**Background**

Plumbers, irrigation fitters and householders cut plastic pipe in trenches, under sinks and against walls. A saw leaves swarf and a crooked end, and often needs a second hand on the pipe. We want a one-hand cutter for PVC, PE, PP and PEX pipe, sold through trade counters and DIY chains.

**Goals**

- Cut pipe of 16 to 42 mm outside diameter, including the common 16, 20, 25, 32 and 40 mm sizes, square and without swarf.
- Give 1,900 N at the middle of the cutting edge, enough for hard 42 mm PVC, from no more than 300 N of hand force at mid-grip.
- Part a 42 mm pipe within 14 squeezes.
- Let the user back out of an unfinished cut at any point, with the hands on the handles.
- Stay safely shut in a bag or pocket.
- Let the user change a worn blade with one ordinary screwdriver.
- Last 5,000 cuts of the largest pipe on one blade.

**Constraints**

- Volume: 100,000 a year.
- Length when shut: 230 mm at most. Mass: 350 g at most.
- Span across the handles at mid-grip, at the start of a working squeeze: 100 mm at most.
- Use on damp, dirty sites and storage in a wet toolbox.
- Factory cost: under €6, for a shop price near €20.
- We are a hand-tool maker with presses, machining, grinding, heat treatment, welding, moulding, painting and assembly. Our regular suppliers cover castings, forgings, powder metal, wire goods, extrusions, plastics, rubber, plating and standard fasteners.

---

Forces leave out friction unless stated. The changes needed before release are not yet in the model: it still has the shorter handles, the longer feed arm, the coarser teeth and a latch loop that can slip off when the handles are pressed together.

**1. Hard PVC sets the torque**

The pipe pushes back on the blade with 1,900 N, on a line 40.3 mm from the pivot: 1,900 × 0.0403 = 77 N·m. Mid-grip lies about 88 mm from the handle's hinge, where 300 N gives only 26 N·m. Even at the full 230 mm length, mid-grip moves out to about 100 mm and the hand gives 30 N·m.

A plain shear therefore falls short by more than half. Gearing it for a single stroke makes this worse, since the blade must open 77.5° and the hand allows the handle less than 30°. I feed the blade one tooth at a time.

**2. Eleven squeezes, and what they cost the hand**

The blade's tail has 12 teeth at 7° pitch. From fully open, 77.5 / 7 gives 11 squeezes. A squeeze turns the blade 8.5°, which leaves 1.5° (21%) for play and deflection.

The feed pin sits 18.3 mm from the hinge. Early in the stroke the feed pawl pushes with 77 N·m / 40.2 mm = 1.9 kN, so the hand needs 1.9 kN × 18.3 / 88 = about 400 N. That misses the target.

An arm of 13.9 mm would bring it to 300 N, but the blade would then turn only 6.4° a squeeze. With the same reserve the pitch drops to 5.3°, which takes 15 squeezes. The tooth space at the root arc also falls from 5.3 to 4.0 mm, of which the pawl's edge takes 2.3 mm. A shorter arm alone trades one miss for another. Before release the tool needs longer handles, a shorter feed arm and finer teeth together, to come under 300 N within 14 squeezes; the finer teeth and the friction are to be tested. At the full 230 mm length, 14 squeezes allow an arm of about 14.5 mm, and the hand needs 1.9 kN × 14.5 / 100 = about 280 N. If friction takes more than the 20 N left, the feed linkage must change too.

**3. One casting holds blade, hinge and pipe**

The body is die-cast aluminium A380: fixed handle, two cheeks and slotted cradle in one piece. Two halves would need simpler dies, but also joining screws, and the blade's side play would depend on the joint. Zinc casts well too, but is 2.5 times as dense. The castings make up over half of the 305 g, so a zinc tool would pass 500 g.

- The die parts in the blade's plane. The hollow for the handle opens at 45°, and the blade's slot opens the opposite way. A third slide lightens the back of the jaw.
- A bridge ties the cheeks beside the pivot. The open blade stops against it on a long flat in its throat.
- The cradle carries the pipe on both sides of the slot. With the tool latched, the edge lies 1 mm past the cradle's floor, and further when squeezed.

**4. A pivot that cannot pinch**

The edge load and the pawl's push point only about 35° apart, so the pivot carries about 3.6 kN. A 6.88 mm shank spreads this. The thinner cheek seat lies nearer the blade and takes about 2.0 kN: 2.0 kN / (3.35 × 6.88) = 87 MPa, where A380 yields at about 160 MPa.

The blade is 2.5 mm thick and runs between pads sawn 2.7 mm apart. The pads stay bare, because 0.07 mm of powder on each would leave only 0.06 mm of play. The shank is 11.3 mm long and the cheek seats are 11.0 mm apart, so the lock nut tightens on the shoulder and not on the cheeks. The nut sits in a hexagon pocket, and one screwdriver undoes the pivot.

**5. Blade: slim wedge, round roots**

Stainless 420 at 53 HRC suits a wet toolbox and holds an edge. The edge is two straight runs that meet at a blunt point. Long bevels of about 9° and 11° included angle keep the wedge slim, and a honed edge of 28° backs it up.

The tooth roots have a 1.4 mm radius. That is more than half the strip's thickness, so they can be blanked, and it gives both pawls a round seat.

**6. Two pawls, loaded as struts**

- Feed pawl: C45 sheet of 2.28 mm, folded to a U and hardened. The edge of its bridge pushes the tooth. I estimate about 700 MPa in it at full load, still to be tested.
- Holding pawl: sintered steel, hardened. It carries the pipe's springback, 77 N·m / 44.4 mm = 1.7 kN, into the hinge pin. Its beak has a 1.1 mm radius and nests in the 1.4 mm root.

Each pawl's spring also swings the handle open. On the last squeeze the holding pawl rides on a plain land, so the blade is not fed on into its stop.

**7. Backing out without another control**

A thumb catch would add a lever, a pin and a spring to a tool that must cost under €6 to make. Instead the user pulls the handle out past its working position. It rests at about 23°. Beyond that its heel squeezes a polyurethane buffer, and by 40° faces inside the handle have tipped both pawls off the teeth. The heel works 9 mm from the hinge, so from first touch at 21° it squeezes the buffer by 9 × sin 19° = 2.9 mm, about a quarter of its length. Cast ledges stop the handle at 43°.

The return spring then opens the blade: 0.11 N/mm × 41 mm = 4.5 N shut, and about 0.8 N open.

**8. Handle, grip and latch**

The moving handle is an A380 channel with walls of about 2.5 mm. About 13 mm beyond the feed pin, 400 N gives 23 N·m. On two side walls 18 mm deep that is about 85 MPa, or roughly half the alloy's yield strength.

The fixed handle has a glued nitrile grip. A stainless wire loop on the moving handle passes over the other handle's end and lies behind a bead on the grip. The opening springs keep it taut.

**Making at 100,000 a year**

- Body and handle: die cast, drilled and reamed, powder coated. The body's pads are sawn, and its holes, pads and grip seat are masked.
- Blade: blanked from annealed strip, drilled, hardened, then ground, with holes kept away from the edges.
- Feed pawl: progressive die, one thickness throughout.
- Holding pawl: pressed and sintered, with all steps on one side.
- Pins, pivot screw and studs: cold headed and rolled. One pin serves both axes and one stud serves both ends of the return spring.
- Springs and latch: formed from wire. Grip: moulded. Buffer: cut from extruded cord.
- Bought: one ISO 7040 M5 lock nut and two DIN 6799 size 4 rings. The 4.88 mm pins are just under the 5 to 7 mm shafts that these rings are meant for, so their hold is to be tested.

**Assembly**

1. Glue the grip to the body; press in one stud and the buffer.
2. Fit the feed pawl, its spring, pin and ring in the handle.
3. Put the holding pawl and its spring in the handle's nose on a dummy pin.
4. Slide the nose between the cheeks; the hinge pin drives out the dummy. Fit its ring.
5. Press the other stud into the blade. Hold the handles spread, slide the blade in from the body's back, and tighten the pivot screw.
6. With the blade shut, hook the return spring on the body's stud. Open the blade and hook the other end.
7. Spring the latch into its holes, oil, cut a test pipe, try the release and latch shut.

**Check against the brief**

- 16 to 42 mm pipe: met; the open mouth is 43.1 mm, and the shut edge passes the cradle's floor, so it parts the small sizes too.
- Square cut without swarf: to be tested. The blade has 0.2 mm of side play at its pivot.
- 1,900 N from 300 N: missed. It takes about 400 N at mid-grip, and friction adds to that.
- 14 squeezes: met, 11, provided that play and deflection at full load stay within the 1.5° reserve, which is to be tested.
- Length, mass: met as drawn, about 203 mm of 230 and 305 g of 350.
- Handle span: met as drawn, about 83 mm of 100 at mid-grip, over the grip's ribs. The longer handles add to length, mass and span, so all three must be worked out again.
- Backing out: to be tested. The handle lifts both pawls clear of an unloaded blade, with a pull estimated at 15 to 20 N. In a part-cut pipe the springback holds the holding pawl in its root, and the pull may be much higher. It is also to be tested that a handle merely let go cannot free the blade.
- Staying shut: missed. The latch lies behind a bead, but a push of about 5 N on the handles slackens it. If the loop then slips off, the handle springs out and the edge is bared, so before release the loop needs a hold that stays fast with the handles pressed together. Fully pressed, they give the loop about 9 mm of slack. The hold must last through all of it and still yield to a thumb; its shape and force are to be worked out.
- Blade change: met; one screw, after unhooking the return spring, with the handles held spread.
- 5,000 cuts a blade: to be tested. The teeth are highly stressed and the blade is a wear part.
- Damp and dirt: to be tested. Blade and latch are stainless, but the blackened steel parts need oil and nothing is sealed.
- Cost: not costed; parts and labour must be added up against the €6 before release. The single body casting, the shared pins and studs, and the release without its own control serve it.

design.py (build123d, millimetres) builds the pieces and their assembly, and ends with product, the parts list, where each made piece names the folder of its shop programs. Its other words: bodies: what moves as one, the first standing still; joins: how the copies of a body hold; joints: a tree, each at 0 in the pose drawn; stops: copies that meet at the end of a range; followers: pushed along until they touch; springs: their two ends; order: each copy with the way it comes from, and how far; show: about six seconds of the product at work; stands: false if it is held, hung or bolted down; bends: pressed aside as the other moves; in_place: wound, tied or threaded where it sits; yearly: how many are made in a year; spec: the ratings, loads, sizes and flows of such a product.

FILE: design.py
"""Ratcheting cutter for plastic pipe, lying on its side, shut and latched.
Plans are drawn about the blade's pivot, with z = 0 in the blade's plane; a corner is (x, y, radius)."""
from functools import cache
from math import atan2, cos, degrees, dist, radians, sin, sqrt, tan

from build123d import *


def polar(r, angle):
    return r * cos(radians(angle)), r * sin(radians(angle))


# Layout
MID = 12.9  # the blade's plane above the floor
HINGE, FEED, LATCH = (54.5, 10.5), (51, 28.5), (39, 127)
ANCHOR = (43, -1)  # the return spring's stud in the far cheek
DRAFT, EDGE_R = 1.5, 1.2
PIN_HOLE, PIVOT_HOLE, STUD_HOLE, LATCH_HOLE = 5, 7, 3, 1.8
SQUEEZED, RELAXED, SPREAD = 4.5, -23, -43  # the lever's angles; squeezed, the horns of the handles meet
BLADE_SHUT, BLADE_OPEN = 3, -77.5

# Body; the cradle seats pipe of 3 to 42 mm outside diameter
BODY_HALF, JAW_HALF, RIDGE_HALF = 9.5, 8.2, 5
SEAT = [(6.8, 137.3, 2), (2.4, 71.5, 11), (-10.4, 64, 4)]  # where the grip lies
FRAME = [(22, -59.3, 2.5), (26.3, -64.6, 2.5), (39, -50.7, 22), (38.6, -35, 60), (36.3, -21, 40), (36, -7.5, 6.5), (44, -5.3, 8), (51, -8.4, 12),
         (63.8, -9.4, 2), (63.8, 3, 30), (62.7, 18.1, 7.8), (22.5, 18.6, 12), (10.2, 32.5, 26), (12.7, 95, 600), (12.6, 126.5, 10), (18.2, 135.8, 2),
         (12, 137.8, 12), *SEAT, (-22.3, 35, 25), (-22, 13.5, 14), (-7.3, -14.5, 14), (27, -14.7, 16), (34.2, -31, 30), (34, -47, 20)]
JAW = [(23.3, -60.3, 2), (27.3, -65.3, 3), (44.8, -55.4, 40), (62.4, -26, 60), (62.4, -4, 2), (34, -3, 2), (36.5, -38, 10), (36, -49.5, 20)]
RIDGE = [(9, 132.5, 2), (3.6, 132.5, 2.5), (0.6, 88, 60), (-5, 66, 3), (5, 64, 2)]  # under the grip
RAMP_X, RAMP_Y, RAMP_SLOPE = (11, 24.5), -7.5, 11
PANEL = [(-17, 39.5, 5), (-17, 12.5, 6), (-11.5, 4.3, 0), (30, 4.3, 3), (30, 10.5, 3), (17, 17.5, 25), (9, 28, 30), (2.8, 40, 0),
         (2.8, 14, 0), (-11.3, 14, 0), (-11.3, 39.5, 0)]
PANEL_BOSS_R, HATCH_PITCH, HATCH_CELL, HATCH_DEEP = 11, 2.75, 2, 0.5
SIGN, SIGN_R, SIGN_RIM, SIGN_HIGH = (47.4, -20.2), 11.5, 1.4, 0.5  # the warning triangle
HAND = [(-2, 5), (-3.3, -0.5), (-2.2, -3), (-1.4, -1), (-0.7, -1), (-0.7, -5.5), (0.5, -5.5), (0.7, -1.5), (1.4, -1.5), (1.4, -3), (2.5, -0.5), (2.3, 5)]
HEAD_BORE, HEAD_SEAT = 10.4, 6.3
NUT_POCKET, NUT_SEAT = 8.3, -4.7  # for an ISO 7040 M5 nut
DRAW = 45  # the hollow between the cheeks opens this way, the blade's slot the other way
BRIDGE_TOP = -12  # degrees about the pivot; the bridge ties the cheeks, and stops the open blade on its throat and the shut one on its heel
BRIDGE = [(30, -12, 0), (14.2, -7, 2), (12.1, -5.6, 0.6)]  # its underside
LEDGE = [(59, 0, 1), (57.2, 4.2, 0.6), (53.4, 3.8, 1)]  # on both sides of the buffer; it stops the lever's heel
HOLLOW = [(70, 0, 0), *LEDGE, (36.5, -12, 2), (27.2, -13.3, 1), (*polar(30, BRIDGE_TOP), 1), (*polar(10, BRIDGE_TOP), 1), (11, 3, 5), (0.5, 13.5, 8.5),
          (-13.3, 1.7, 1.5), (-18, 13, 8), (-18, 32, 20), (-11, 54.5, 10), (5.2, 72.2, 10), (8.7, 124.5, 2), (50, 169, 0), (160, 90, 0)]
HOLLOW_HALF, HOLLOW_DRAFT = 6.9, 1  # at the hinge
SLOT = [(-130, -54, 0), (-14, -130, 0), (60, -54, 0), (45.1, -41.9, 2), (39.1, -29.4, 2), (47.8, -15, 45), (48, 8, 0), *BRIDGE, (30, 21, 0),
        (-10, 50, 0), (-23, 50, 0)]
SLOT_HALF, SLOT_DRAFT = 1.8, 0.6  # at the hinge
STUD_WAY, STUD_WAY_DEEP = [(-6, -2.8, 0), (130, -7, 0), (130, 7, 0), (-6, 2.8, 0)], 5.9  # the blade's stud leaves by it, through the far cheek's rim
FURROW = [(150, -90, 0), (61.4, -3.4, 1.5), (50.3, -14.5, 8), (43, -29.8, 2), (47.2, -38.8, 2), (130, -128, 0)]  # lightens the jaw's back
FURROW_HALF, INSIDE_R = 2.1, 0.8
PAD = [(-14.8, 0, 10), (-1.4, -13.3, 8.5), (16.7, 5, 0), (3.2, 18, 0)]  # the faces that guide the blade at its pivot
PAD_R, PAD_GAP = 11, 2.7  # they are sawn this far from the pivot, and this far apart

# Buffer, polyurethane of 92 Shore A: the lever's heel meets it at the end of the return, and must squeeze it by a quarter to free the blade
BUFFER_T, BUFFER_WIDE, BUFFER_LONG, BUFFER_R = 6, 8, 10.5, 0.5
BUFFER_ARM = 9  # its middle from the hinge
POCKET_GRIP, POCKET_DRAFT, POCKET_DEEP = 0.1, 3, 9  # the pocket holds its foot and leaves it room to bulge

# Lever, the moving handle
LEVER_HALF, LEVER_BACK_R, LEVER_RIM_R = 9, 3, 0.6
LEVER = [(43.3, 19.5, 0), (59.5, 19.1, 9), (62.9, 14.8, 0), (64.4, 16.5, 0), (64.4, 37.2, 40), (45.5, 68.6, 70), (45.3, 138.1, 15), (26.8, 137, 0),
         (32, 122.8, 18), (28.1, 61.8, 30), (40.8, 42.3, 40)]
CHANNEL = [(0, 14.3, 0), (56.5, 23.5, 6), (61.6, 31, 4), (60.9, 38, 10), (43, 68, 72), (42.8, 134.6, 12.5), (0, 135.8, 0)]
CHANNEL_HALF, CHANNEL_DRAFT = 6.45, 1.5  # at the feed pin
NOSE = [(44.5, 33, 0), (44.5, 19, 0), (50.3, 4.8, 5.7), (58.2, 4.8, 5), (59.7, 8.2, 0.4), (63.6, 6.45, 0.5), (63.8, 17, 0), (62, 33, 0)]  # with the heel
NOSE_HALF = 6.5
TAIL_ROOM = [(0, 0, 0), (61.9, 0, 0), (61.9, 14.8, 0), (58.9, 15, 0), (58.9, 29, 0), (0, 30, 0)], -2.65, 0.7  # its step lifts the holding pawl by pressing on its tail
COIL_ROOM = [(0, 0, 0), (60.4, 0, 0), (60.4, 30, 0), (0, 31, 0)], 0.1, 4.35  # for the holding spring; plan, lowest and highest z

# Blade
BLADE_T = 2.5
PEAK_R, ROOT_R, CREST, ROOT_FILLET = 47.6, 43.7, 0.7, 1.4  # both pawls bear in the round roots
TEETH, PITCH, LAST_FLANK, ROOT_LAND = 12, 7, 52.1, 2.7  # degrees; the flanks are radial
LAND_R, LAND = 46.5, (40.3, 46.3)  # the holding pawl idles here on the last squeeze
BLADE_BACK = [(-31.7, 35.8, 1), (-29.8, 10, 20), (0.3, -38.8, 45), (22, -54.3, 35)]
TIP, POINT, HEEL = (44.8, -51.4), (29.9, -18.9), (8.9, -4.3)  # the V of the edge
HEEL_R, HEEL_BLUNT = 1.5, 6.5  # the bevel ends short of the heel, which meets the bridge
THROAT = [(11.3, 3, 8), (*polar(12, BRIDGE_TOP - BLADE_OPEN), 2), (*polar(33.5, BRIDGE_TOP - BLADE_OPEN), 2), (22, 24, 2),
          (25.5, 27.3, 8)]  # room for the pipe and the bridge
BEVEL_WIDE, HEEL_BEVEL_WIDE = 14, 11.4
EDGE_WIDE, EDGE_HALF = 0.8, 0.2  # the honed edge, 28 degrees included
STUD = polar(31, 124)  # with the blade open it stands clear of the cheeks, where the spring is unhooked

# Pawls, about their pins
PAWL_HOLE = 5.05
FEED_T, FEED_HALF, FEED_BEND_R, FEED_ANGLE = 2.28, 6.1, 3.42, 42.7
FEED_REACH, FEED_EDGE, FEED_BACK = 26, -13.9, -2.5
FEED_PLATE = [(FEED_EDGE, FEED_REACH, 0), (FEED_EDGE, 13.4, 14), (-1.7, -7.3, 5.5), (9.3, 0.5, 5.5), (FEED_BACK, 11, 8), (FEED_BACK, FEED_REACH, 0)]
HOLD_T, HOLD_LIFT = 4.6, -4.7  # it stands on the blade's land
HOLD = [(-23.5, 20.5, 1.1), (-22.1, 19.4, 0.6), (-17.7, 19.5, 5), (-11.8, 10, 30), (-5.6, -5.4, 5.4), (3.6, -5.4, 5), (5.2, -1.7, 0.6), (7, -1.7, 0.6),
        (7.1, 0.7, 0.6), (5.4, 0.7, 0.6), (3.6, 5.4, 4.5), (-4, 7, 8), (-11.2, 15.4, 8), (-13, 23.2, 4), (-19.3, 24.2, 2)]  # its beak clears the crest
RECESS, RECESS_Z = [(-12, 0.5, 0), (-6.7, 1.8, 0.6), (-7.6, 8.6, 0.8), (12, 12, 0), (12, -8, 0), (-12, -8, 0)], 0.4  # for its spring
BOSS_D, BOSS_Z, BOSS_ROOT_R = 8, 4.1, 0.5  # keeps it square on the pin, between the walls of the lever's nose
OVERTRAVEL = 1.5  # the blade's degrees past a tooth at the end of a squeeze

# Pins and pivot screw
PIN_D, PIN_HEAD_D, PIN_HEAD_H, PIN_LONG = 4.88, 6.6, 1.5, 21.5
RING_D, RING_OUT, RING_T, GROOVE_WIDE, GROOVE_Z = 4, 9, 0.7, 0.75, -2 * BODY_HALF - 0.4  # DIN 6799 4
SCREW_HEAD_D, SCREW_HEAD_H, CROSS = 10, 3, (5.4, 1.2, 2)
SHANK_D, SHANK_LONG = 6.88, HEAD_SEAT - NUT_SEAT + 0.3  # the nut tightens on the shoulder, and cannot pinch the cheeks
THREAD_D, SCREW_LONG, RELIEF_D, RELIEF_LONG = 5, 19.2, 3.9, 1.2  # M5
STUD_D, STUD_LONG, STUD_HEAD_D, STUD_HEAD_H = 3.03, 6.4, 4.2, 0.6  # knurled under the head
NECK_D, NECK_WIDE, NECK_AT = 2.45, 0.9, 5.1  # keeps the return spring beside the blade

# Pawl springs, which also open the lever: wire, coil radius, whole turns, pitch, where the tips of the legs lie from the pin, first leg's hook
FEED_SPRING = (1.3, 3.8, 4, 1.34, (-11.9, 10.1), (3.9, 18.3), 2.9)
HOLD_SPRING = (1, 4.85, 2, 1.04, (-6.3, 7.5), (5.4, 9), 0)
FEED_PRELOAD, HOLD_PRELOAD = 58, 55  # degrees
FEED_SPRING_Z, HOLD_SPRING_Z, HOOK_R = -3, 1, 1.8
RETURN_WIRE, RETURN_OUT, RETURN_COILS, RETURN_FREE = 0.4, 4, 50, 27.5
RETURN_Z = BLADE_T / 2 - NECK_AT

# Latch loop: x back from its holes, z, radius
LATCH_D = 1.5
LATCH_SIDE = [(0, 5.5, 0), (0, 10.5, 1.8), (-16, 10.5, 20), (-40.1, 13.4, 10)]

# Grip: x of its crest, y, depth of the rounding
GRIP_HALF = 9.3
GRIP = [(-11.3, 64.5, 3), (-8, 72, 4.5), (-5, 80, 5.5), (-2.7, 90, 6), (-1.2, 105, 6), (-0.6, 120, 6), (-0.2, 128, 6), (0.7, 133.5, 6), (3, 137, 5.5)]
RIB_FIRST, RIB_PITCH, RIBS, RIB_D, RIB_ARC, RIB_HIGH = 77, 7.7, 7, 1.6, 9.5, 0.7
BEAD_Y, BEAD_D, BEAD_HIGH = 129.5, 3, 1.7  # the last rib, behind the latch loop, which it keeps on only while the loop is taut


def plan(corners):
    """A face from its corners, each rounded by its own radius."""
    with BuildLine() as line:
        FilletPolyline([c[:2] for c in corners], radius=[c[2] for c in corners], close=True)
    face = Face(line.wire())
    return face if face.normal_at().Z > 0 else -face


def plate(corners, half):
    """The near half of a cast plate, with draft and a rounded edge."""
    with BuildPart() as part:
        extrude(plan(corners), half, taper=DRAFT)
        fillet(part.faces().sort_by(Axis.Z)[-1].edges(), EDGE_R)
    return part.part


def tapered(corners, half, draft, at, way, radius=0):
    """A room over a plan: 2 x half high at the point at, and higher toward way."""
    with BuildPart() as room:
        extrude(plan(corners), 15, both=True)
        for side in (1, -1):
            split(bisect_by=Plane((*at, side * half), z_dir=(*polar(-tan(radians(draft)), way), side)), keep=Keep.BOTTOM)
        if radius:
            fillet([edge for face in room.faces() if abs(face.normal_at().Z) > 0.9 for edge in face.edges()], radius)
    return room.part


BUFFER_FOOT = Plane(HINGE, x_dir=polar(1, DRAW - 90), z_dir=polar(1, DRAW)).location * Pos(BUFFER_ARM, 0, -BUFFER_LONG)


@cache
def body_outside():
    with BuildPart() as body:
        for corners, half in ((FRAME, BODY_HALF), (JAW, JAW_HALF), (RIDGE, RIDGE_HALF)):
            add(plate(corners, half))
        with BuildSketch(Plane((sum(RAMP_X) / 2, RAMP_Y, BODY_HALF), z_dir=(0, -tan(radians(RAMP_SLOPE)), 1), x_dir=(1, 0, 0))):
            Rectangle(RAMP_X[1] - RAMP_X[0], 30)
        extrude(amount=4, taper=-20, mode=Mode.SUBTRACT)
        with BuildSketch(Plane.XY.offset(BODY_HALF), mode=Mode.PRIVATE) as hatch:
            with Locations(Rot(Z=45)), GridLocations(HATCH_PITCH, HATCH_PITCH, 31, 31):
                Rectangle(HATCH_CELL, HATCH_CELL)
            add(plan(PANEL), mode=Mode.INTERSECT)
            Circle(PANEL_BOSS_R, mode=Mode.SUBTRACT)
        extrude([cell for cell in hatch.sketch.faces() if cell.area > 0.8], HATCH_DEEP, dir=(0, 0, -1), mode=Mode.SUBTRACT)
        with BuildSketch(Plane((*SIGN, JAW_HALF))) as sign:
            RegularPolygon(SIGN_R, 3, rotation=-90)
            fillet(sign.vertices(), SIGN_RIM + 0.6)
            offset(amount=-SIGN_RIM, mode=Mode.SUBTRACT)
            Polygon(*HAND, align=None)
        extrude(amount=SIGN_HIGH)
        mirror(about=Plane.XY)
        with BuildSketch(Plane.XY.offset(HEAD_SEAT)):
            Circle(HEAD_BORE / 2)
        extrude(amount=4, taper=-3, mode=Mode.SUBTRACT)
        with BuildSketch(Plane((0, 0, NUT_SEAT), z_dir=(0, 0, -1), x_dir=(1, 0, 0))):
            RegularPolygon(NUT_POCKET / 2, 6, major_radius=False)
        extrude(amount=5, taper=-2, mode=Mode.SUBTRACT)
        with BuildSketch(Plane((*ANCHOR, RETURN_Z - NECK_AT), z_dir=(0, 0, -1))):
            Circle(STUD_HEAD_D / 2 + 0.3)
        extrude(amount=1, taper=-10, mode=Mode.SUBTRACT)
    return body.part


@cache
def body_hollow():
    with BuildPart() as hollow:
        add(tapered(HOLLOW, HOLLOW_HALF, HOLLOW_DRAFT, HINGE, DRAW, INSIDE_R))
        with BuildSketch(Plane(BUFFER_FOOT)):
            RectangleRounded(BUFFER_T - POCKET_GRIP, BUFFER_WIDE + 0.3, BUFFER_R)
        extrude(amount=POCKET_DEEP, taper=-POCKET_DRAFT)
    return hollow.part


def body_slot():
    with BuildPart() as slot:
        add(tapered(SLOT, SLOT_HALF, SLOT_DRAFT, HINGE, DRAW + 180, INSIDE_R))
        extrude(plan(PAD), BODY_HALF, both=True, mode=Mode.SUBTRACT)
        with Locations(Location((*STUD, -STUD_WAY_DEEP / 2), (0, 0, DRAW + 180))):
            add(tapered(STUD_WAY, STUD_WAY_DEEP / 2, SLOT_DRAFT, (0, 0), 0, INSIDE_R))
    return slot.part


def body_furrow():
    return tapered(FURROW, FURROW_HALF, DRAFT, FURROW[1][:2], DRAW - 90, INSIDE_R)


def make_body():
    with BuildPart() as body:
        add(body_outside())
        add([body_hollow(), body_slot(), body_furrow()], mode=Mode.SUBTRACT)
        Cylinder(PAD_R, PAD_GAP, mode=Mode.SUBTRACT)
        Hole(PIVOT_HOLE / 2)
        with Locations(HINGE):
            Hole(PIN_HOLE / 2)
        with Locations(ANCHOR):
            Cylinder(STUD_HOLE / 2, BODY_HALF, align=(Align.CENTER, Align.CENTER, Align.MAX), mode=Mode.SUBTRACT)
    return body.part


@cache
def lever_outside():
    with BuildPart() as lever:
        extrude(plan(LEVER), LEVER_HALF, taper=DRAFT)
        rim = lever.faces().sort_by(Axis.Z)[-1].edges()
        back = Wire.make_polygon([(x, y, LEVER_HALF) for x, y, _ in LEVER[3:8]], close=False)
        fillet([e for e in rim if max(back.distance_to(end) for end in e.vertices()) < 1], LEVER_BACK_R)
        rim = lever.faces().sort_by(Axis.Z)[-1].edges()
        front = Wire.make_polygon([(x, y, LEVER_HALF) for x, y, _ in LEVER[7:] + LEVER[:1]], close=False)
        fillet([e for e in rim if max(front.distance_to(e @ t) for t in (0, 0.5, 1)) < 1.8], LEVER_RIM_R)
        extrude(plan(NOSE), NOSE_HALF, taper=DRAFT)
        mirror(about=Plane.XY)
        with BuildSketch(Plane((*FEED, -LEVER_HALF), z_dir=(0, 0, -1))):
            Circle(RING_OUT / 2 + 0.5)
        extrude(amount=2 * (BODY_HALF - LEVER_HALF), taper=10)  # a pad under the ring, so that both pins are alike
    return lever.part


@cache
def lever_channel():
    with BuildPart() as channel:
        add(tapered(CHANNEL, CHANNEL_HALF, CHANNEL_DRAFT, FEED, 180, INSIDE_R))
        for corners, low, high in (TAIL_ROOM, COIL_ROOM):
            with Locations((0, 0, (low + high) / 2)):
                add(tapered(corners, (high - low) / 2, CHANNEL_DRAFT, HINGE, 180))
    return channel.part


def make_lever():
    with BuildPart() as lever:
        add(lever_outside())
        add(lever_channel(), mode=Mode.SUBTRACT)
        with Locations(HINGE, FEED):
            Hole(PIN_HOLE / 2)
        with Locations(LATCH):
            Hole(LATCH_HOLE / 2)
    return lever.part


def blade_corners():
    corners = [(*polar(LAND_R, angle), 1) for angle in LAND]
    for flank in (LAST_FLANK + i * PITCH for i in range(TEETH)):
        corners += [(*polar(ROOT_R, flank - ROOT_LAND), 1), (*polar(ROOT_R, flank), ROOT_FILLET), (*polar(PEAK_R, flank), CREST)]
    return [*corners, *BLADE_BACK, (*TIP, 0), (*POINT, 0), (*HEEL, HEEL_R), *THROAT]


def bevels():
    """Each bevel's edge, drawn on to where it runs out, and its width."""
    tip, point, heel = (Vector(p) for p in (TIP, POINT, HEEL))
    heel += (point - heel).normalized() * HEEL_BLUNT
    return [(tip + (tip - point) * 0.3, point + (point - tip) * 0.2, BEVEL_WIDE), (point + (point - heel) * 0.25, heel, HEEL_BEVEL_WIDE)]


def make_blade():
    with BuildPart() as blade:
        extrude(plan(blade_corners()), BLADE_T / 2, both=True)
        for start, end, wide in bevels():
            along = end - start
            with BuildSketch(Plane(start, x_dir=(-along.Y, along.X), z_dir=along)):
                Polygon((-1, 0), (0, 0), (EDGE_WIDE, EDGE_HALF), (wide, BLADE_T / 2), (wide, BLADE_T), (-1, BLADE_T), align=None)
                mirror(about=Plane.XZ)
            extrude(amount=along.length, mode=Mode.SUBTRACT)
        Hole(PIVOT_HOLE / 2)
        with Locations(STUD):
            Hole(STUD_HOLE / 2)
    return blade.part


def make_feed_pawl():
    with BuildPart() as pawl:
        with BuildSketch(Plane.YZ) as section:
            with Locations((FEED_REACH, 0)):
                RectangleRounded(80, 2 * FEED_HALF, FEED_BEND_R + FEED_T, align=(Align.MAX, Align.CENTER))
            offset(amount=-FEED_T, mode=Mode.SUBTRACT)
        extrude(amount=20, both=True)
        extrude(plan(FEED_PLATE), FEED_HALF + 1, both=True, mode=Mode.INTERSECT)
        Hole(PAWL_HOLE / 2)
    return pawl.part


def make_holding_pawl():
    with BuildPart() as pawl:
        extrude(plan(HOLD), HOLD_T / 2, both=True)
        with BuildSketch(Plane.XY.offset(RECESS_Z)):
            add(plan(RECESS))
        extrude(amount=HOLD_T, mode=Mode.SUBTRACT)
        Cylinder(BOSS_D / 2, BOSS_Z, align=(Align.CENTER, Align.CENTER, Align.MIN))
        fillet(pawl.edges(Select.NEW), BOSS_ROOT_R)
        Hole(PIN_HOLE / 2)
    return pawl.part


def spring_legs(wire, radius, turns, pitch, on_pawl, on_lever, hook):
    """A pawl spring's heading from its tip on the pawl, its first leg, the angle that it is wound through, and its last leg."""
    first, last = (sqrt(x * x + y * y - radius**2) for x, y in (on_pawl, on_lever))
    start = degrees(atan2(on_pawl[1], on_pawl[0]) - atan2(radius, first)) + 180
    end = degrees(atan2(on_lever[1], on_lever[0]) + atan2(radius, last))
    return start, first, (end - start) % 360 + 360 * turns, last


def pawl_spring(sizes):
    wire, radius, _, pitch, _, _, hook = sizes
    _, first, wound, last = spring_legs(*sizes)
    rise = pitch * wound / 360
    with BuildPart() as spring:
        with BuildLine() as leg:
            if hook:
                FilletPolyline((radius, -first, -hook), (radius, -first, 0), (radius, 0, 0), radius=HOOK_R)
            else:
                Line((radius, -first, 0), (radius, 0, 0))
        with BuildSketch(leg.wire() ^ 0):
            Circle(wire / 2)
        sweep()
        with BuildSketch(Plane((*polar(radius, wound), rise), z_dir=polar(1, wound + 90))):
            Circle(wire / 2)
        extrude(amount=last)
        with BuildSketch(Plane.XZ), Locations((radius, rise / 2)):
            Rectangle(wire + 0.04, rise + wire + 0.04)
        revolve()
    return spring.part


def make_feed_spring():
    return pawl_spring(FEED_SPRING)


def make_holding_spring():
    return pawl_spring(HOLD_SPRING)


RETURN_LONG = dist(STUD, ANCHOR) + NECK_D + RETURN_WIRE

def make_return_spring():
    eye = (RETURN_OUT - RETURN_WIRE) / 2
    with BuildPart() as spring:
        with BuildLine(Plane.XZ) as hook:
            CenterArc((0, eye), eye, 90, 270)
        with BuildSketch(hook.line ^ 0):
            Circle(RETURN_WIRE / 2)
        sweep()
        mirror(about=Plane.XY.offset(RETURN_LONG / 2))
        with Locations((0, 0, RETURN_LONG / 2)):
            Cylinder(RETURN_OUT / 2, RETURN_LONG - 4 * eye)
    return spring.part


def make_buffer():
    with BuildPart() as buffer:
        with BuildSketch():
            RectangleRounded(BUFFER_T, BUFFER_WIDE, BUFFER_R)
        extrude(amount=BUFFER_LONG)
    return buffer.part


def latch_corners():
    return [*LATCH_SIDE, *((x, -z, r) for x, z, r in reversed(LATCH_SIDE))]

def make_latch():
    corners = latch_corners()
    with BuildPart() as latch:
        with BuildLine(Plane.XZ) as path:
            FilletPolyline([c[:2] for c in corners], radius=[c[2] for c in corners[1:-1]])
        with BuildSketch(Plane.XY.offset(corners[0][1])):
            Circle(LATCH_D / 2)
        sweep(path=path.wire())
    return latch.part


def x_at(line, y):
    (x0, y0, _), (x1, y1, _) = next(pair for pair in zip(line, line[1:]) if y <= pair[1][1])
    return x0 + (x1 - x0) * (y - y0) / (y1 - y0)


def grip_seat():
    """The body's side of the grip: the seat and the ridge on it."""
    with BuildPart() as seat:
        extrude(plan([(40, 160, 0), (8.3, 160, 0), (*SEAT[0][:2], 0), *SEAT[1:], (-22.3, 35, 0), (40, 35, 0)]), 30, both=True)
        ridge = plate(RIDGE, RIDGE_HALF)
        add([ridge, ridge.mirror(Plane.XY)])
    return seat.part


def make_grip():
    with BuildPart() as grip:
        for back, y, deep in GRIP:
            with BuildSketch(Plane.XZ.offset(-y)):
                with BuildLine():
                    crown = EllipticalCenterArc((back + deep, 0), deep, GRIP_HALF, 90, arc_size=180)
                    Polyline(crown @ 1, (12, -GRIP_HALF), (12, GRIP_HALF), crown @ 0)
                make_face()
        loft()
        rib_y = [RIB_FIRST + i * RIB_PITCH for i in range(RIBS)]
        for y, d, high in [*((y, RIB_D, RIB_HIGH) for y in rib_y), (BEAD_Y, BEAD_D, BEAD_HIGH)]:
            crest = x_at(GRIP, y) - high + d / 2
            axis = Axis((crest + RIB_ARC, y, 0), (0, 1, 0))
            revolve(Face(Wire.make_circle(d / 2, Plane((crest, y, 0)))).rotate(axis, -45), axis, 90)
        with BuildLine() as spine:
            Spline([(x_at(GRIP, y) + RIB_D / 2 - RIB_HIGH / 2, y) for y in rib_y])
        with BuildSketch(spine.line ^ 0):
            Circle(RIB_D / 2 - 0.1)
        sweep()
        add(grip_seat(), mode=Mode.SUBTRACT)
    return grip.part


def groove(d, top, wide):
    with BuildPart() as ring:
        with BuildSketch(Plane.XY.offset(top)):
            Circle(d)
            Circle(d / 2, mode=Mode.SUBTRACT)
        extrude(amount=-wide)
    return ring.part


def make_pin():
    with BuildPart() as pin:
        Cylinder(PIN_HEAD_D / 2, PIN_HEAD_H, align=(Align.CENTER, Align.CENTER, Align.MIN))
        fillet(pin.edges().sort_by(Axis.Z)[-1], 0.6)
        Cylinder(PIN_D / 2, PIN_LONG, align=(Align.CENTER, Align.CENTER, Align.MAX))
        chamfer(pin.edges().sort_by(Axis.Z)[0], 0.4)
        add(groove(RING_D, GROOVE_Z, GROOVE_WIDE), mode=Mode.SUBTRACT)
    return pin.part


def cross_outline():
    across, wide, _ = CROSS
    arm = [(across / 2, -wide / 2), (across / 2, wide / 2), (wide, wide / 2), (wide / 2, wide)]
    return [tuple(Vector(p).rotate(Axis.Z, 90 * i))[:2] for i in range(4) for p in arm]


def screw_section(tail=THREAD_D):
    return plan([(0, -SCREW_LONG, 0), (THREAD_D / 2 - 0.6, -SCREW_LONG, 0), (tail / 2, 0.6 - SCREW_LONG, 0), (tail / 2, -SHANK_LONG, 0),
                 (SHANK_D / 2, -SHANK_LONG, 0), (SHANK_D / 2, 0, 0), (SCREW_HEAD_D / 2, 0, 0), (SCREW_HEAD_D / 2, SCREW_HEAD_H - 0.8, 1.6),
                 (CROSS[0] / 2, SCREW_HEAD_H, 3), (0, SCREW_HEAD_H, 0)])


def make_pivot_screw():
    with BuildPart() as screw:
        with BuildSketch(Plane.XZ):
            add(screw_section())
        revolve()
        with BuildSketch(Plane.XY.offset(SCREW_HEAD_H)):
            Polygon(*cross_outline(), align=None)
        extrude(amount=-CROSS[2], mode=Mode.SUBTRACT)
        add(groove(RELIEF_D, -SHANK_LONG, RELIEF_LONG), mode=Mode.SUBTRACT)
    return screw.part


def make_lock_nut():
    with BuildPart() as nut:
        with BuildSketch():
            RegularPolygon(4, 6, major_radius=False)
        extrude(amount=4.7)
        Cylinder(3.6, 6.2, align=(Align.CENTER, Align.CENTER, Align.MIN))
        Hole(THREAD_D / 2)
    return nut.part


def make_ring():
    with BuildPart() as ring:
        with BuildSketch():
            Circle(RING_OUT / 2)
            Circle(RING_D / 2, mode=Mode.SUBTRACT)
            Polygon((0, -1.65), (1.6, -1.65), (5, -3), (5, 3), (1.6, 1.65), (0, 1.65), align=None, mode=Mode.SUBTRACT)
        extrude(amount=RING_T)
    return ring.part


def make_stud():
    with BuildPart() as stud:
        Cylinder(STUD_HEAD_D / 2, STUD_HEAD_H, align=(Align.CENTER, Align.CENTER, Align.MIN))
        Cylinder(STUD_D / 2, STUD_LONG, align=(Align.CENTER, Align.CENTER, Align.MAX))
        chamfer([stud.edges().sort_by(Axis.Z)[end] for end in (0, -1)], 0.25)
        add(groove(NECK_D, NECK_WIDE / 2 - NECK_AT, NECK_WIDE), mode=Mode.SUBTRACT)
    return stud.part


def at(point, z=0):
    return [*point, MID + z]


RING_Z = GROOVE_Z - GROOVE_WIDE
PULL = (Vector(ANCHOR) - Vector(STUD)).normalized()
RETURN_FROM = Vector(at(STUD, RETURN_Z)) - PULL * (NECK_D + RETURN_WIRE) / 2

if __name__ == "__main__":
    pin, ring, stud = make_pin(), make_ring(), make_stud()
    assembly = Compound(children=[
        Location(at((0, 0))) * make_body(),  # Body-1
        Location(at((0, 0))) * make_grip(),  # Grip-1
        Location(at((0, 0))) * make_lever(),  # Lever-1
        Location(at((0, 0))) * make_blade(),  # Blade-1
        Location(at(FEED), (0, 0, FEED_ANGLE)) * make_feed_pawl(),  # Feed pawl-1
        Location(at(HINGE), (0, 0, HOLD_LIFT)) * make_holding_pawl(),  # Holding pawl-1
        Location(at(FEED, FEED_SPRING_Z), (0, 0, spring_legs(*FEED_SPRING)[0] - 90)) * make_feed_spring(),  # Feed spring-1
        Location(at(HINGE, HOLD_SPRING_Z), (0, 0, spring_legs(*HOLD_SPRING)[0] - 90)) * make_holding_spring(),  # Holding spring-1
        Plane(RETURN_FROM, x_dir=(-PULL.Y, PULL.X), z_dir=PULL).location * make_return_spring(),  # Return spring-1
        Location(at(STUD, BLADE_T / 2)) * stud,  # Stud-1
        Location(at(ANCHOR, RETURN_Z - NECK_AT), (180, 0, 0)) * stud,  # Stud-2
        Location(at((0, 0))) * BUFFER_FOOT * make_buffer(),  # Buffer-1
        Location(at((0, 0), HEAD_SEAT)) * make_pivot_screw(),  # Pivot screw-1
        Location(at((0, 0), HEAD_SEAT - SHANK_LONG), (180, 0, 0)) * make_lock_nut(),  # Lock nut-1
        Location(at(HINGE, BODY_HALF)) * pin,  # Pin-1
        Location(at(FEED, LEVER_HALF)) * pin,  # Pin-2
        Location(at(HINGE, BODY_HALF + RING_Z), (0, 0, 180)) * ring,  # Ring-1
        Location(at(FEED, LEVER_HALF + RING_Z), (0, 0, 180)) * ring,  # Ring-2
        Location(at(LATCH)) * make_latch(),  # Latch-1
    ])


def spring_ends(pin, z, sizes, pawl):
    first, last = (Vector(pin) + Vector(p) for p in sizes[4:6])
    rise = sizes[3] * spring_legs(*sizes)[2] / 360
    return {"from": [pawl, at((first.X, first.Y), z - sizes[6])], "to": ["lever", at((last.X, last.Y), z + rise)]}


def hinge(name, on, point, limits, **more):
    return {"name": name, "type": "hinge", "on": on, "moves": name, "at": at(point), "axis": [0, 0, 1], "range": limits, **more}


UP, DOWN = [0, 0, 1], [0, 0, -1]
ORANGE, BLACK = "#f4600c paint", "blackened steel"
LATCH_OFF, FEED_STOP = -110, 30
product = {
    "name": "Ratcheting plastic pipe cutter, 42 mm",
    "yearly": 100000,
    "pieces": {
        "Body": {"folder": "body", "material": "aluminium A380", "finish": ORANGE},
        "Lever": {"folder": "lever", "material": "aluminium A380", "finish": ORANGE},
        "Grip": {"folder": "grip", "material": "rubber NBR", "finish": "black rubber"},
        "Blade": {"folder": "blade", "material": "stainless steel 420", "finish": "stainless steel"},
        "Feed pawl": {"folder": "feed_pawl", "material": "steel C45", "finish": BLACK},
        "Holding pawl": {"folder": "holding_pawl", "material": "sintered steel", "finish": BLACK},
        "Feed spring": {"folder": "feed_spring", "material": "spring steel", "finish": BLACK},
        "Holding spring": {"folder": "holding_spring", "material": "spring steel", "finish": BLACK},
        "Return spring": {"folder": "return_spring", "material": "spring steel", "finish": BLACK},
        "Latch": {"folder": "latch", "material": "stainless steel 304", "finish": "stainless steel"},
        "Pin": {"folder": "pin", "material": "bolt steel 23MnB4", "finish": BLACK},
        "Pivot screw": {"folder": "pivot_screw", "material": "bolt steel 23MnB4", "finish": BLACK},
        "Stud": {"folder": "stud", "material": "cold-heading steel C10C", "finish": BLACK},
        "Buffer": {"folder": "buffer", "material": "TPU", "finish": "black rubber"},
        "Lock nut": {"bought": "ISO7040 M5"},
        "Ring": {"bought": "DIN6799 4"},
    },
    "bodies": {
        "frame": ["Body-1"],
        "lever": ["Lever-1", "Pin-2", "Ring-2", "Feed spring-1"],
        "blade": ["Blade-1", "Stud-1"],
        "feed pawl": ["Feed pawl-1"],
        "holding pawl": ["Holding pawl-1", "Holding spring-1"],
        "latch": ["Latch-1"],
    },
    "joins": [["Grip-1", "Body-1", "glue"], ["Stud-1", "Blade-1", "press"], ["Stud-2", "Body-1", "press"], ["Buffer-1", "Body-1", "press"]],
    "joints": [
        hinge("blade", "frame", (0, 0), [BLADE_OPEN, BLADE_SHUT], after={"latch": LATCH_OFF, "lever": SPREAD}, holds_by=["Holding pawl-1", "Blade-1"]),
        hinge("lever", "frame", HINGE, [SPREAD, SQUEEZED], after={"latch": LATCH_OFF}),
        hinge("feed pawl", "lever", FEED, [-8, FEED_STOP]),
        hinge("holding pawl", "frame", HINGE, [-3, 5.5]),
        hinge("latch", "lever", LATCH, [-250, 20], holds_by=["Latch-1", "Grip-1"]),
    ],
    "stops": [
        {"joint": "lever", "at": SQUEEZED, "between": ["Lever-1", "Body-1"]},
        {"joint": "lever", "at": SPREAD, "between": ["Lever-1", "Body-1"]},
        {"joint": "feed pawl", "at": FEED_STOP, "between": ["Feed pawl-1", "Lever-1"]},
        {"joint": "blade", "at": BLADE_OPEN, "between": ["Blade-1", "Body-1"]},
        {"joint": "blade", "at": BLADE_SHUT, "between": ["Blade-1", "Body-1"]},
    ],
    "followers": [
        {"joint": "feed pawl", "between": ["Feed pawl-1", "Blade-1"], "toward": 1},
        {"joint": "holding pawl", "between": ["Holding pawl-1", "Blade-1", "Lever-1"], "toward": 1},
    ],
    "bends": [["Buffer-1", "Lever-1"]],
    "springs": [
        {"copy": "Feed spring-1", **spring_ends(FEED, FEED_SPRING_Z, FEED_SPRING, "feed pawl")},
        {"copy": "Holding spring-1", **spring_ends(HINGE, HOLD_SPRING_Z, HOLD_SPRING, "holding pawl")},
        {"copy": "Return spring-1", "from": ["blade", list(RETURN_FROM)], "to": ["frame", list(RETURN_FROM + PULL * RETURN_LONG)]},
    ],
    "order": [
        {"put": ["Body-1"]},
        {"put": ["Grip-1"], "from": [-1, 0, 0], "travel": 20},
        {"put": ["Stud-2"], "from": DOWN, "travel": 10},
        {"put": ["Buffer-1"], "from": [1, 1, 0], "travel": 25},
        {"group": "feed", "steps": [{"put": ["Feed pawl-1"]}, {"put": ["Feed spring-1"], "from": [*polar(1, FEED_ANGLE), 0], "travel": 25}]},
        # the holding pawl and its spring ride on a dummy pin until the hinge pin drives that out
        {"group": "hold", "steps": [{"put": ["Holding pawl-1"]}, {"put": ["Holding spring-1"], "from": UP, "travel": 8}]},
        {"group": "lever", "steps": [
            {"put": ["Lever-1"]},
            {"put": ["@feed"], "from": [-1, 0, 0], "travel": 45},
            {"put": ["Pin-2"], "from": UP, "travel": 25},
            {"put": ["Ring-2"], "from": [1, 0, 0], "travel": 15},
            {"put": ["@hold"], "from": [-1, -1, 0], "travel": 35}]},
        {"put": ["@lever"], "from": [1, 1, 0], "travel": 40},
        {"put": ["Pin-1"], "from": UP, "travel": 25},
        {"put": ["Ring-1"], "from": [1, 0, 0], "travel": 15},
        # the blade goes in last, with the handles held spread, and is changed the same way
        {"group": "blade", "steps": [{"put": ["Blade-1"]}, {"put": ["Stud-1"], "from": UP, "travel": 10}]},
        {"put": ["@blade"], "from": [-1, -1, 0], "travel": 110},
        {"put": ["Pivot screw-1"], "from": UP, "travel": 25},
        {"put": ["Lock nut-1"], "from": DOWN, "travel": 10},
        {"put": ["Return spring-1"], "from": [1, 1, 0], "travel": 90},  # hooked on while the blade is open
        {"put": ["Latch-1"], "in_place": "opened"},
    ],
    "stands": False,  # held in the hand
    "show": [
        {"move": {"lever": SQUEEZED, "blade": OVERTRAVEL}, "seconds": 0.2},
        {"move": {"latch": LATCH_OFF}, "seconds": 0.5},
        {"move": {"lever": SPREAD, "blade": -PITCH}, "seconds": 0.6},
        {"move": {"blade": BLADE_OPEN}, "seconds": 0.5},
        {"move": {"lever": RELAXED}, "seconds": 0.3},
        *[step for left in range(TEETH - 2, 0, -1) for step in (
            {"move": {"lever": SQUEEZED, "blade": OVERTRAVEL - left * PITCH}, "seconds": 0.2},
            {"move": {"lever": RELAXED, "blade": -left * PITCH}, "seconds": 0.15})],
        {"move": {"lever": SQUEEZED, "blade": OVERTRAVEL}, "seconds": 0.2},
        {"move": {"latch": 0}, "seconds": 0.5},
        {"move": {"lever": 0, "blade": 0}, "seconds": 0.2},
    ],
    "spec": {"size": [None, 203, None], "grams": 305,
             "loads": [{"joint": "lever", "newtons": 300}, {"on": "Blade-1", "newtons": 1900, "way": [-0.9, -0.4, 0], "at": at((34, -29))}]},
}
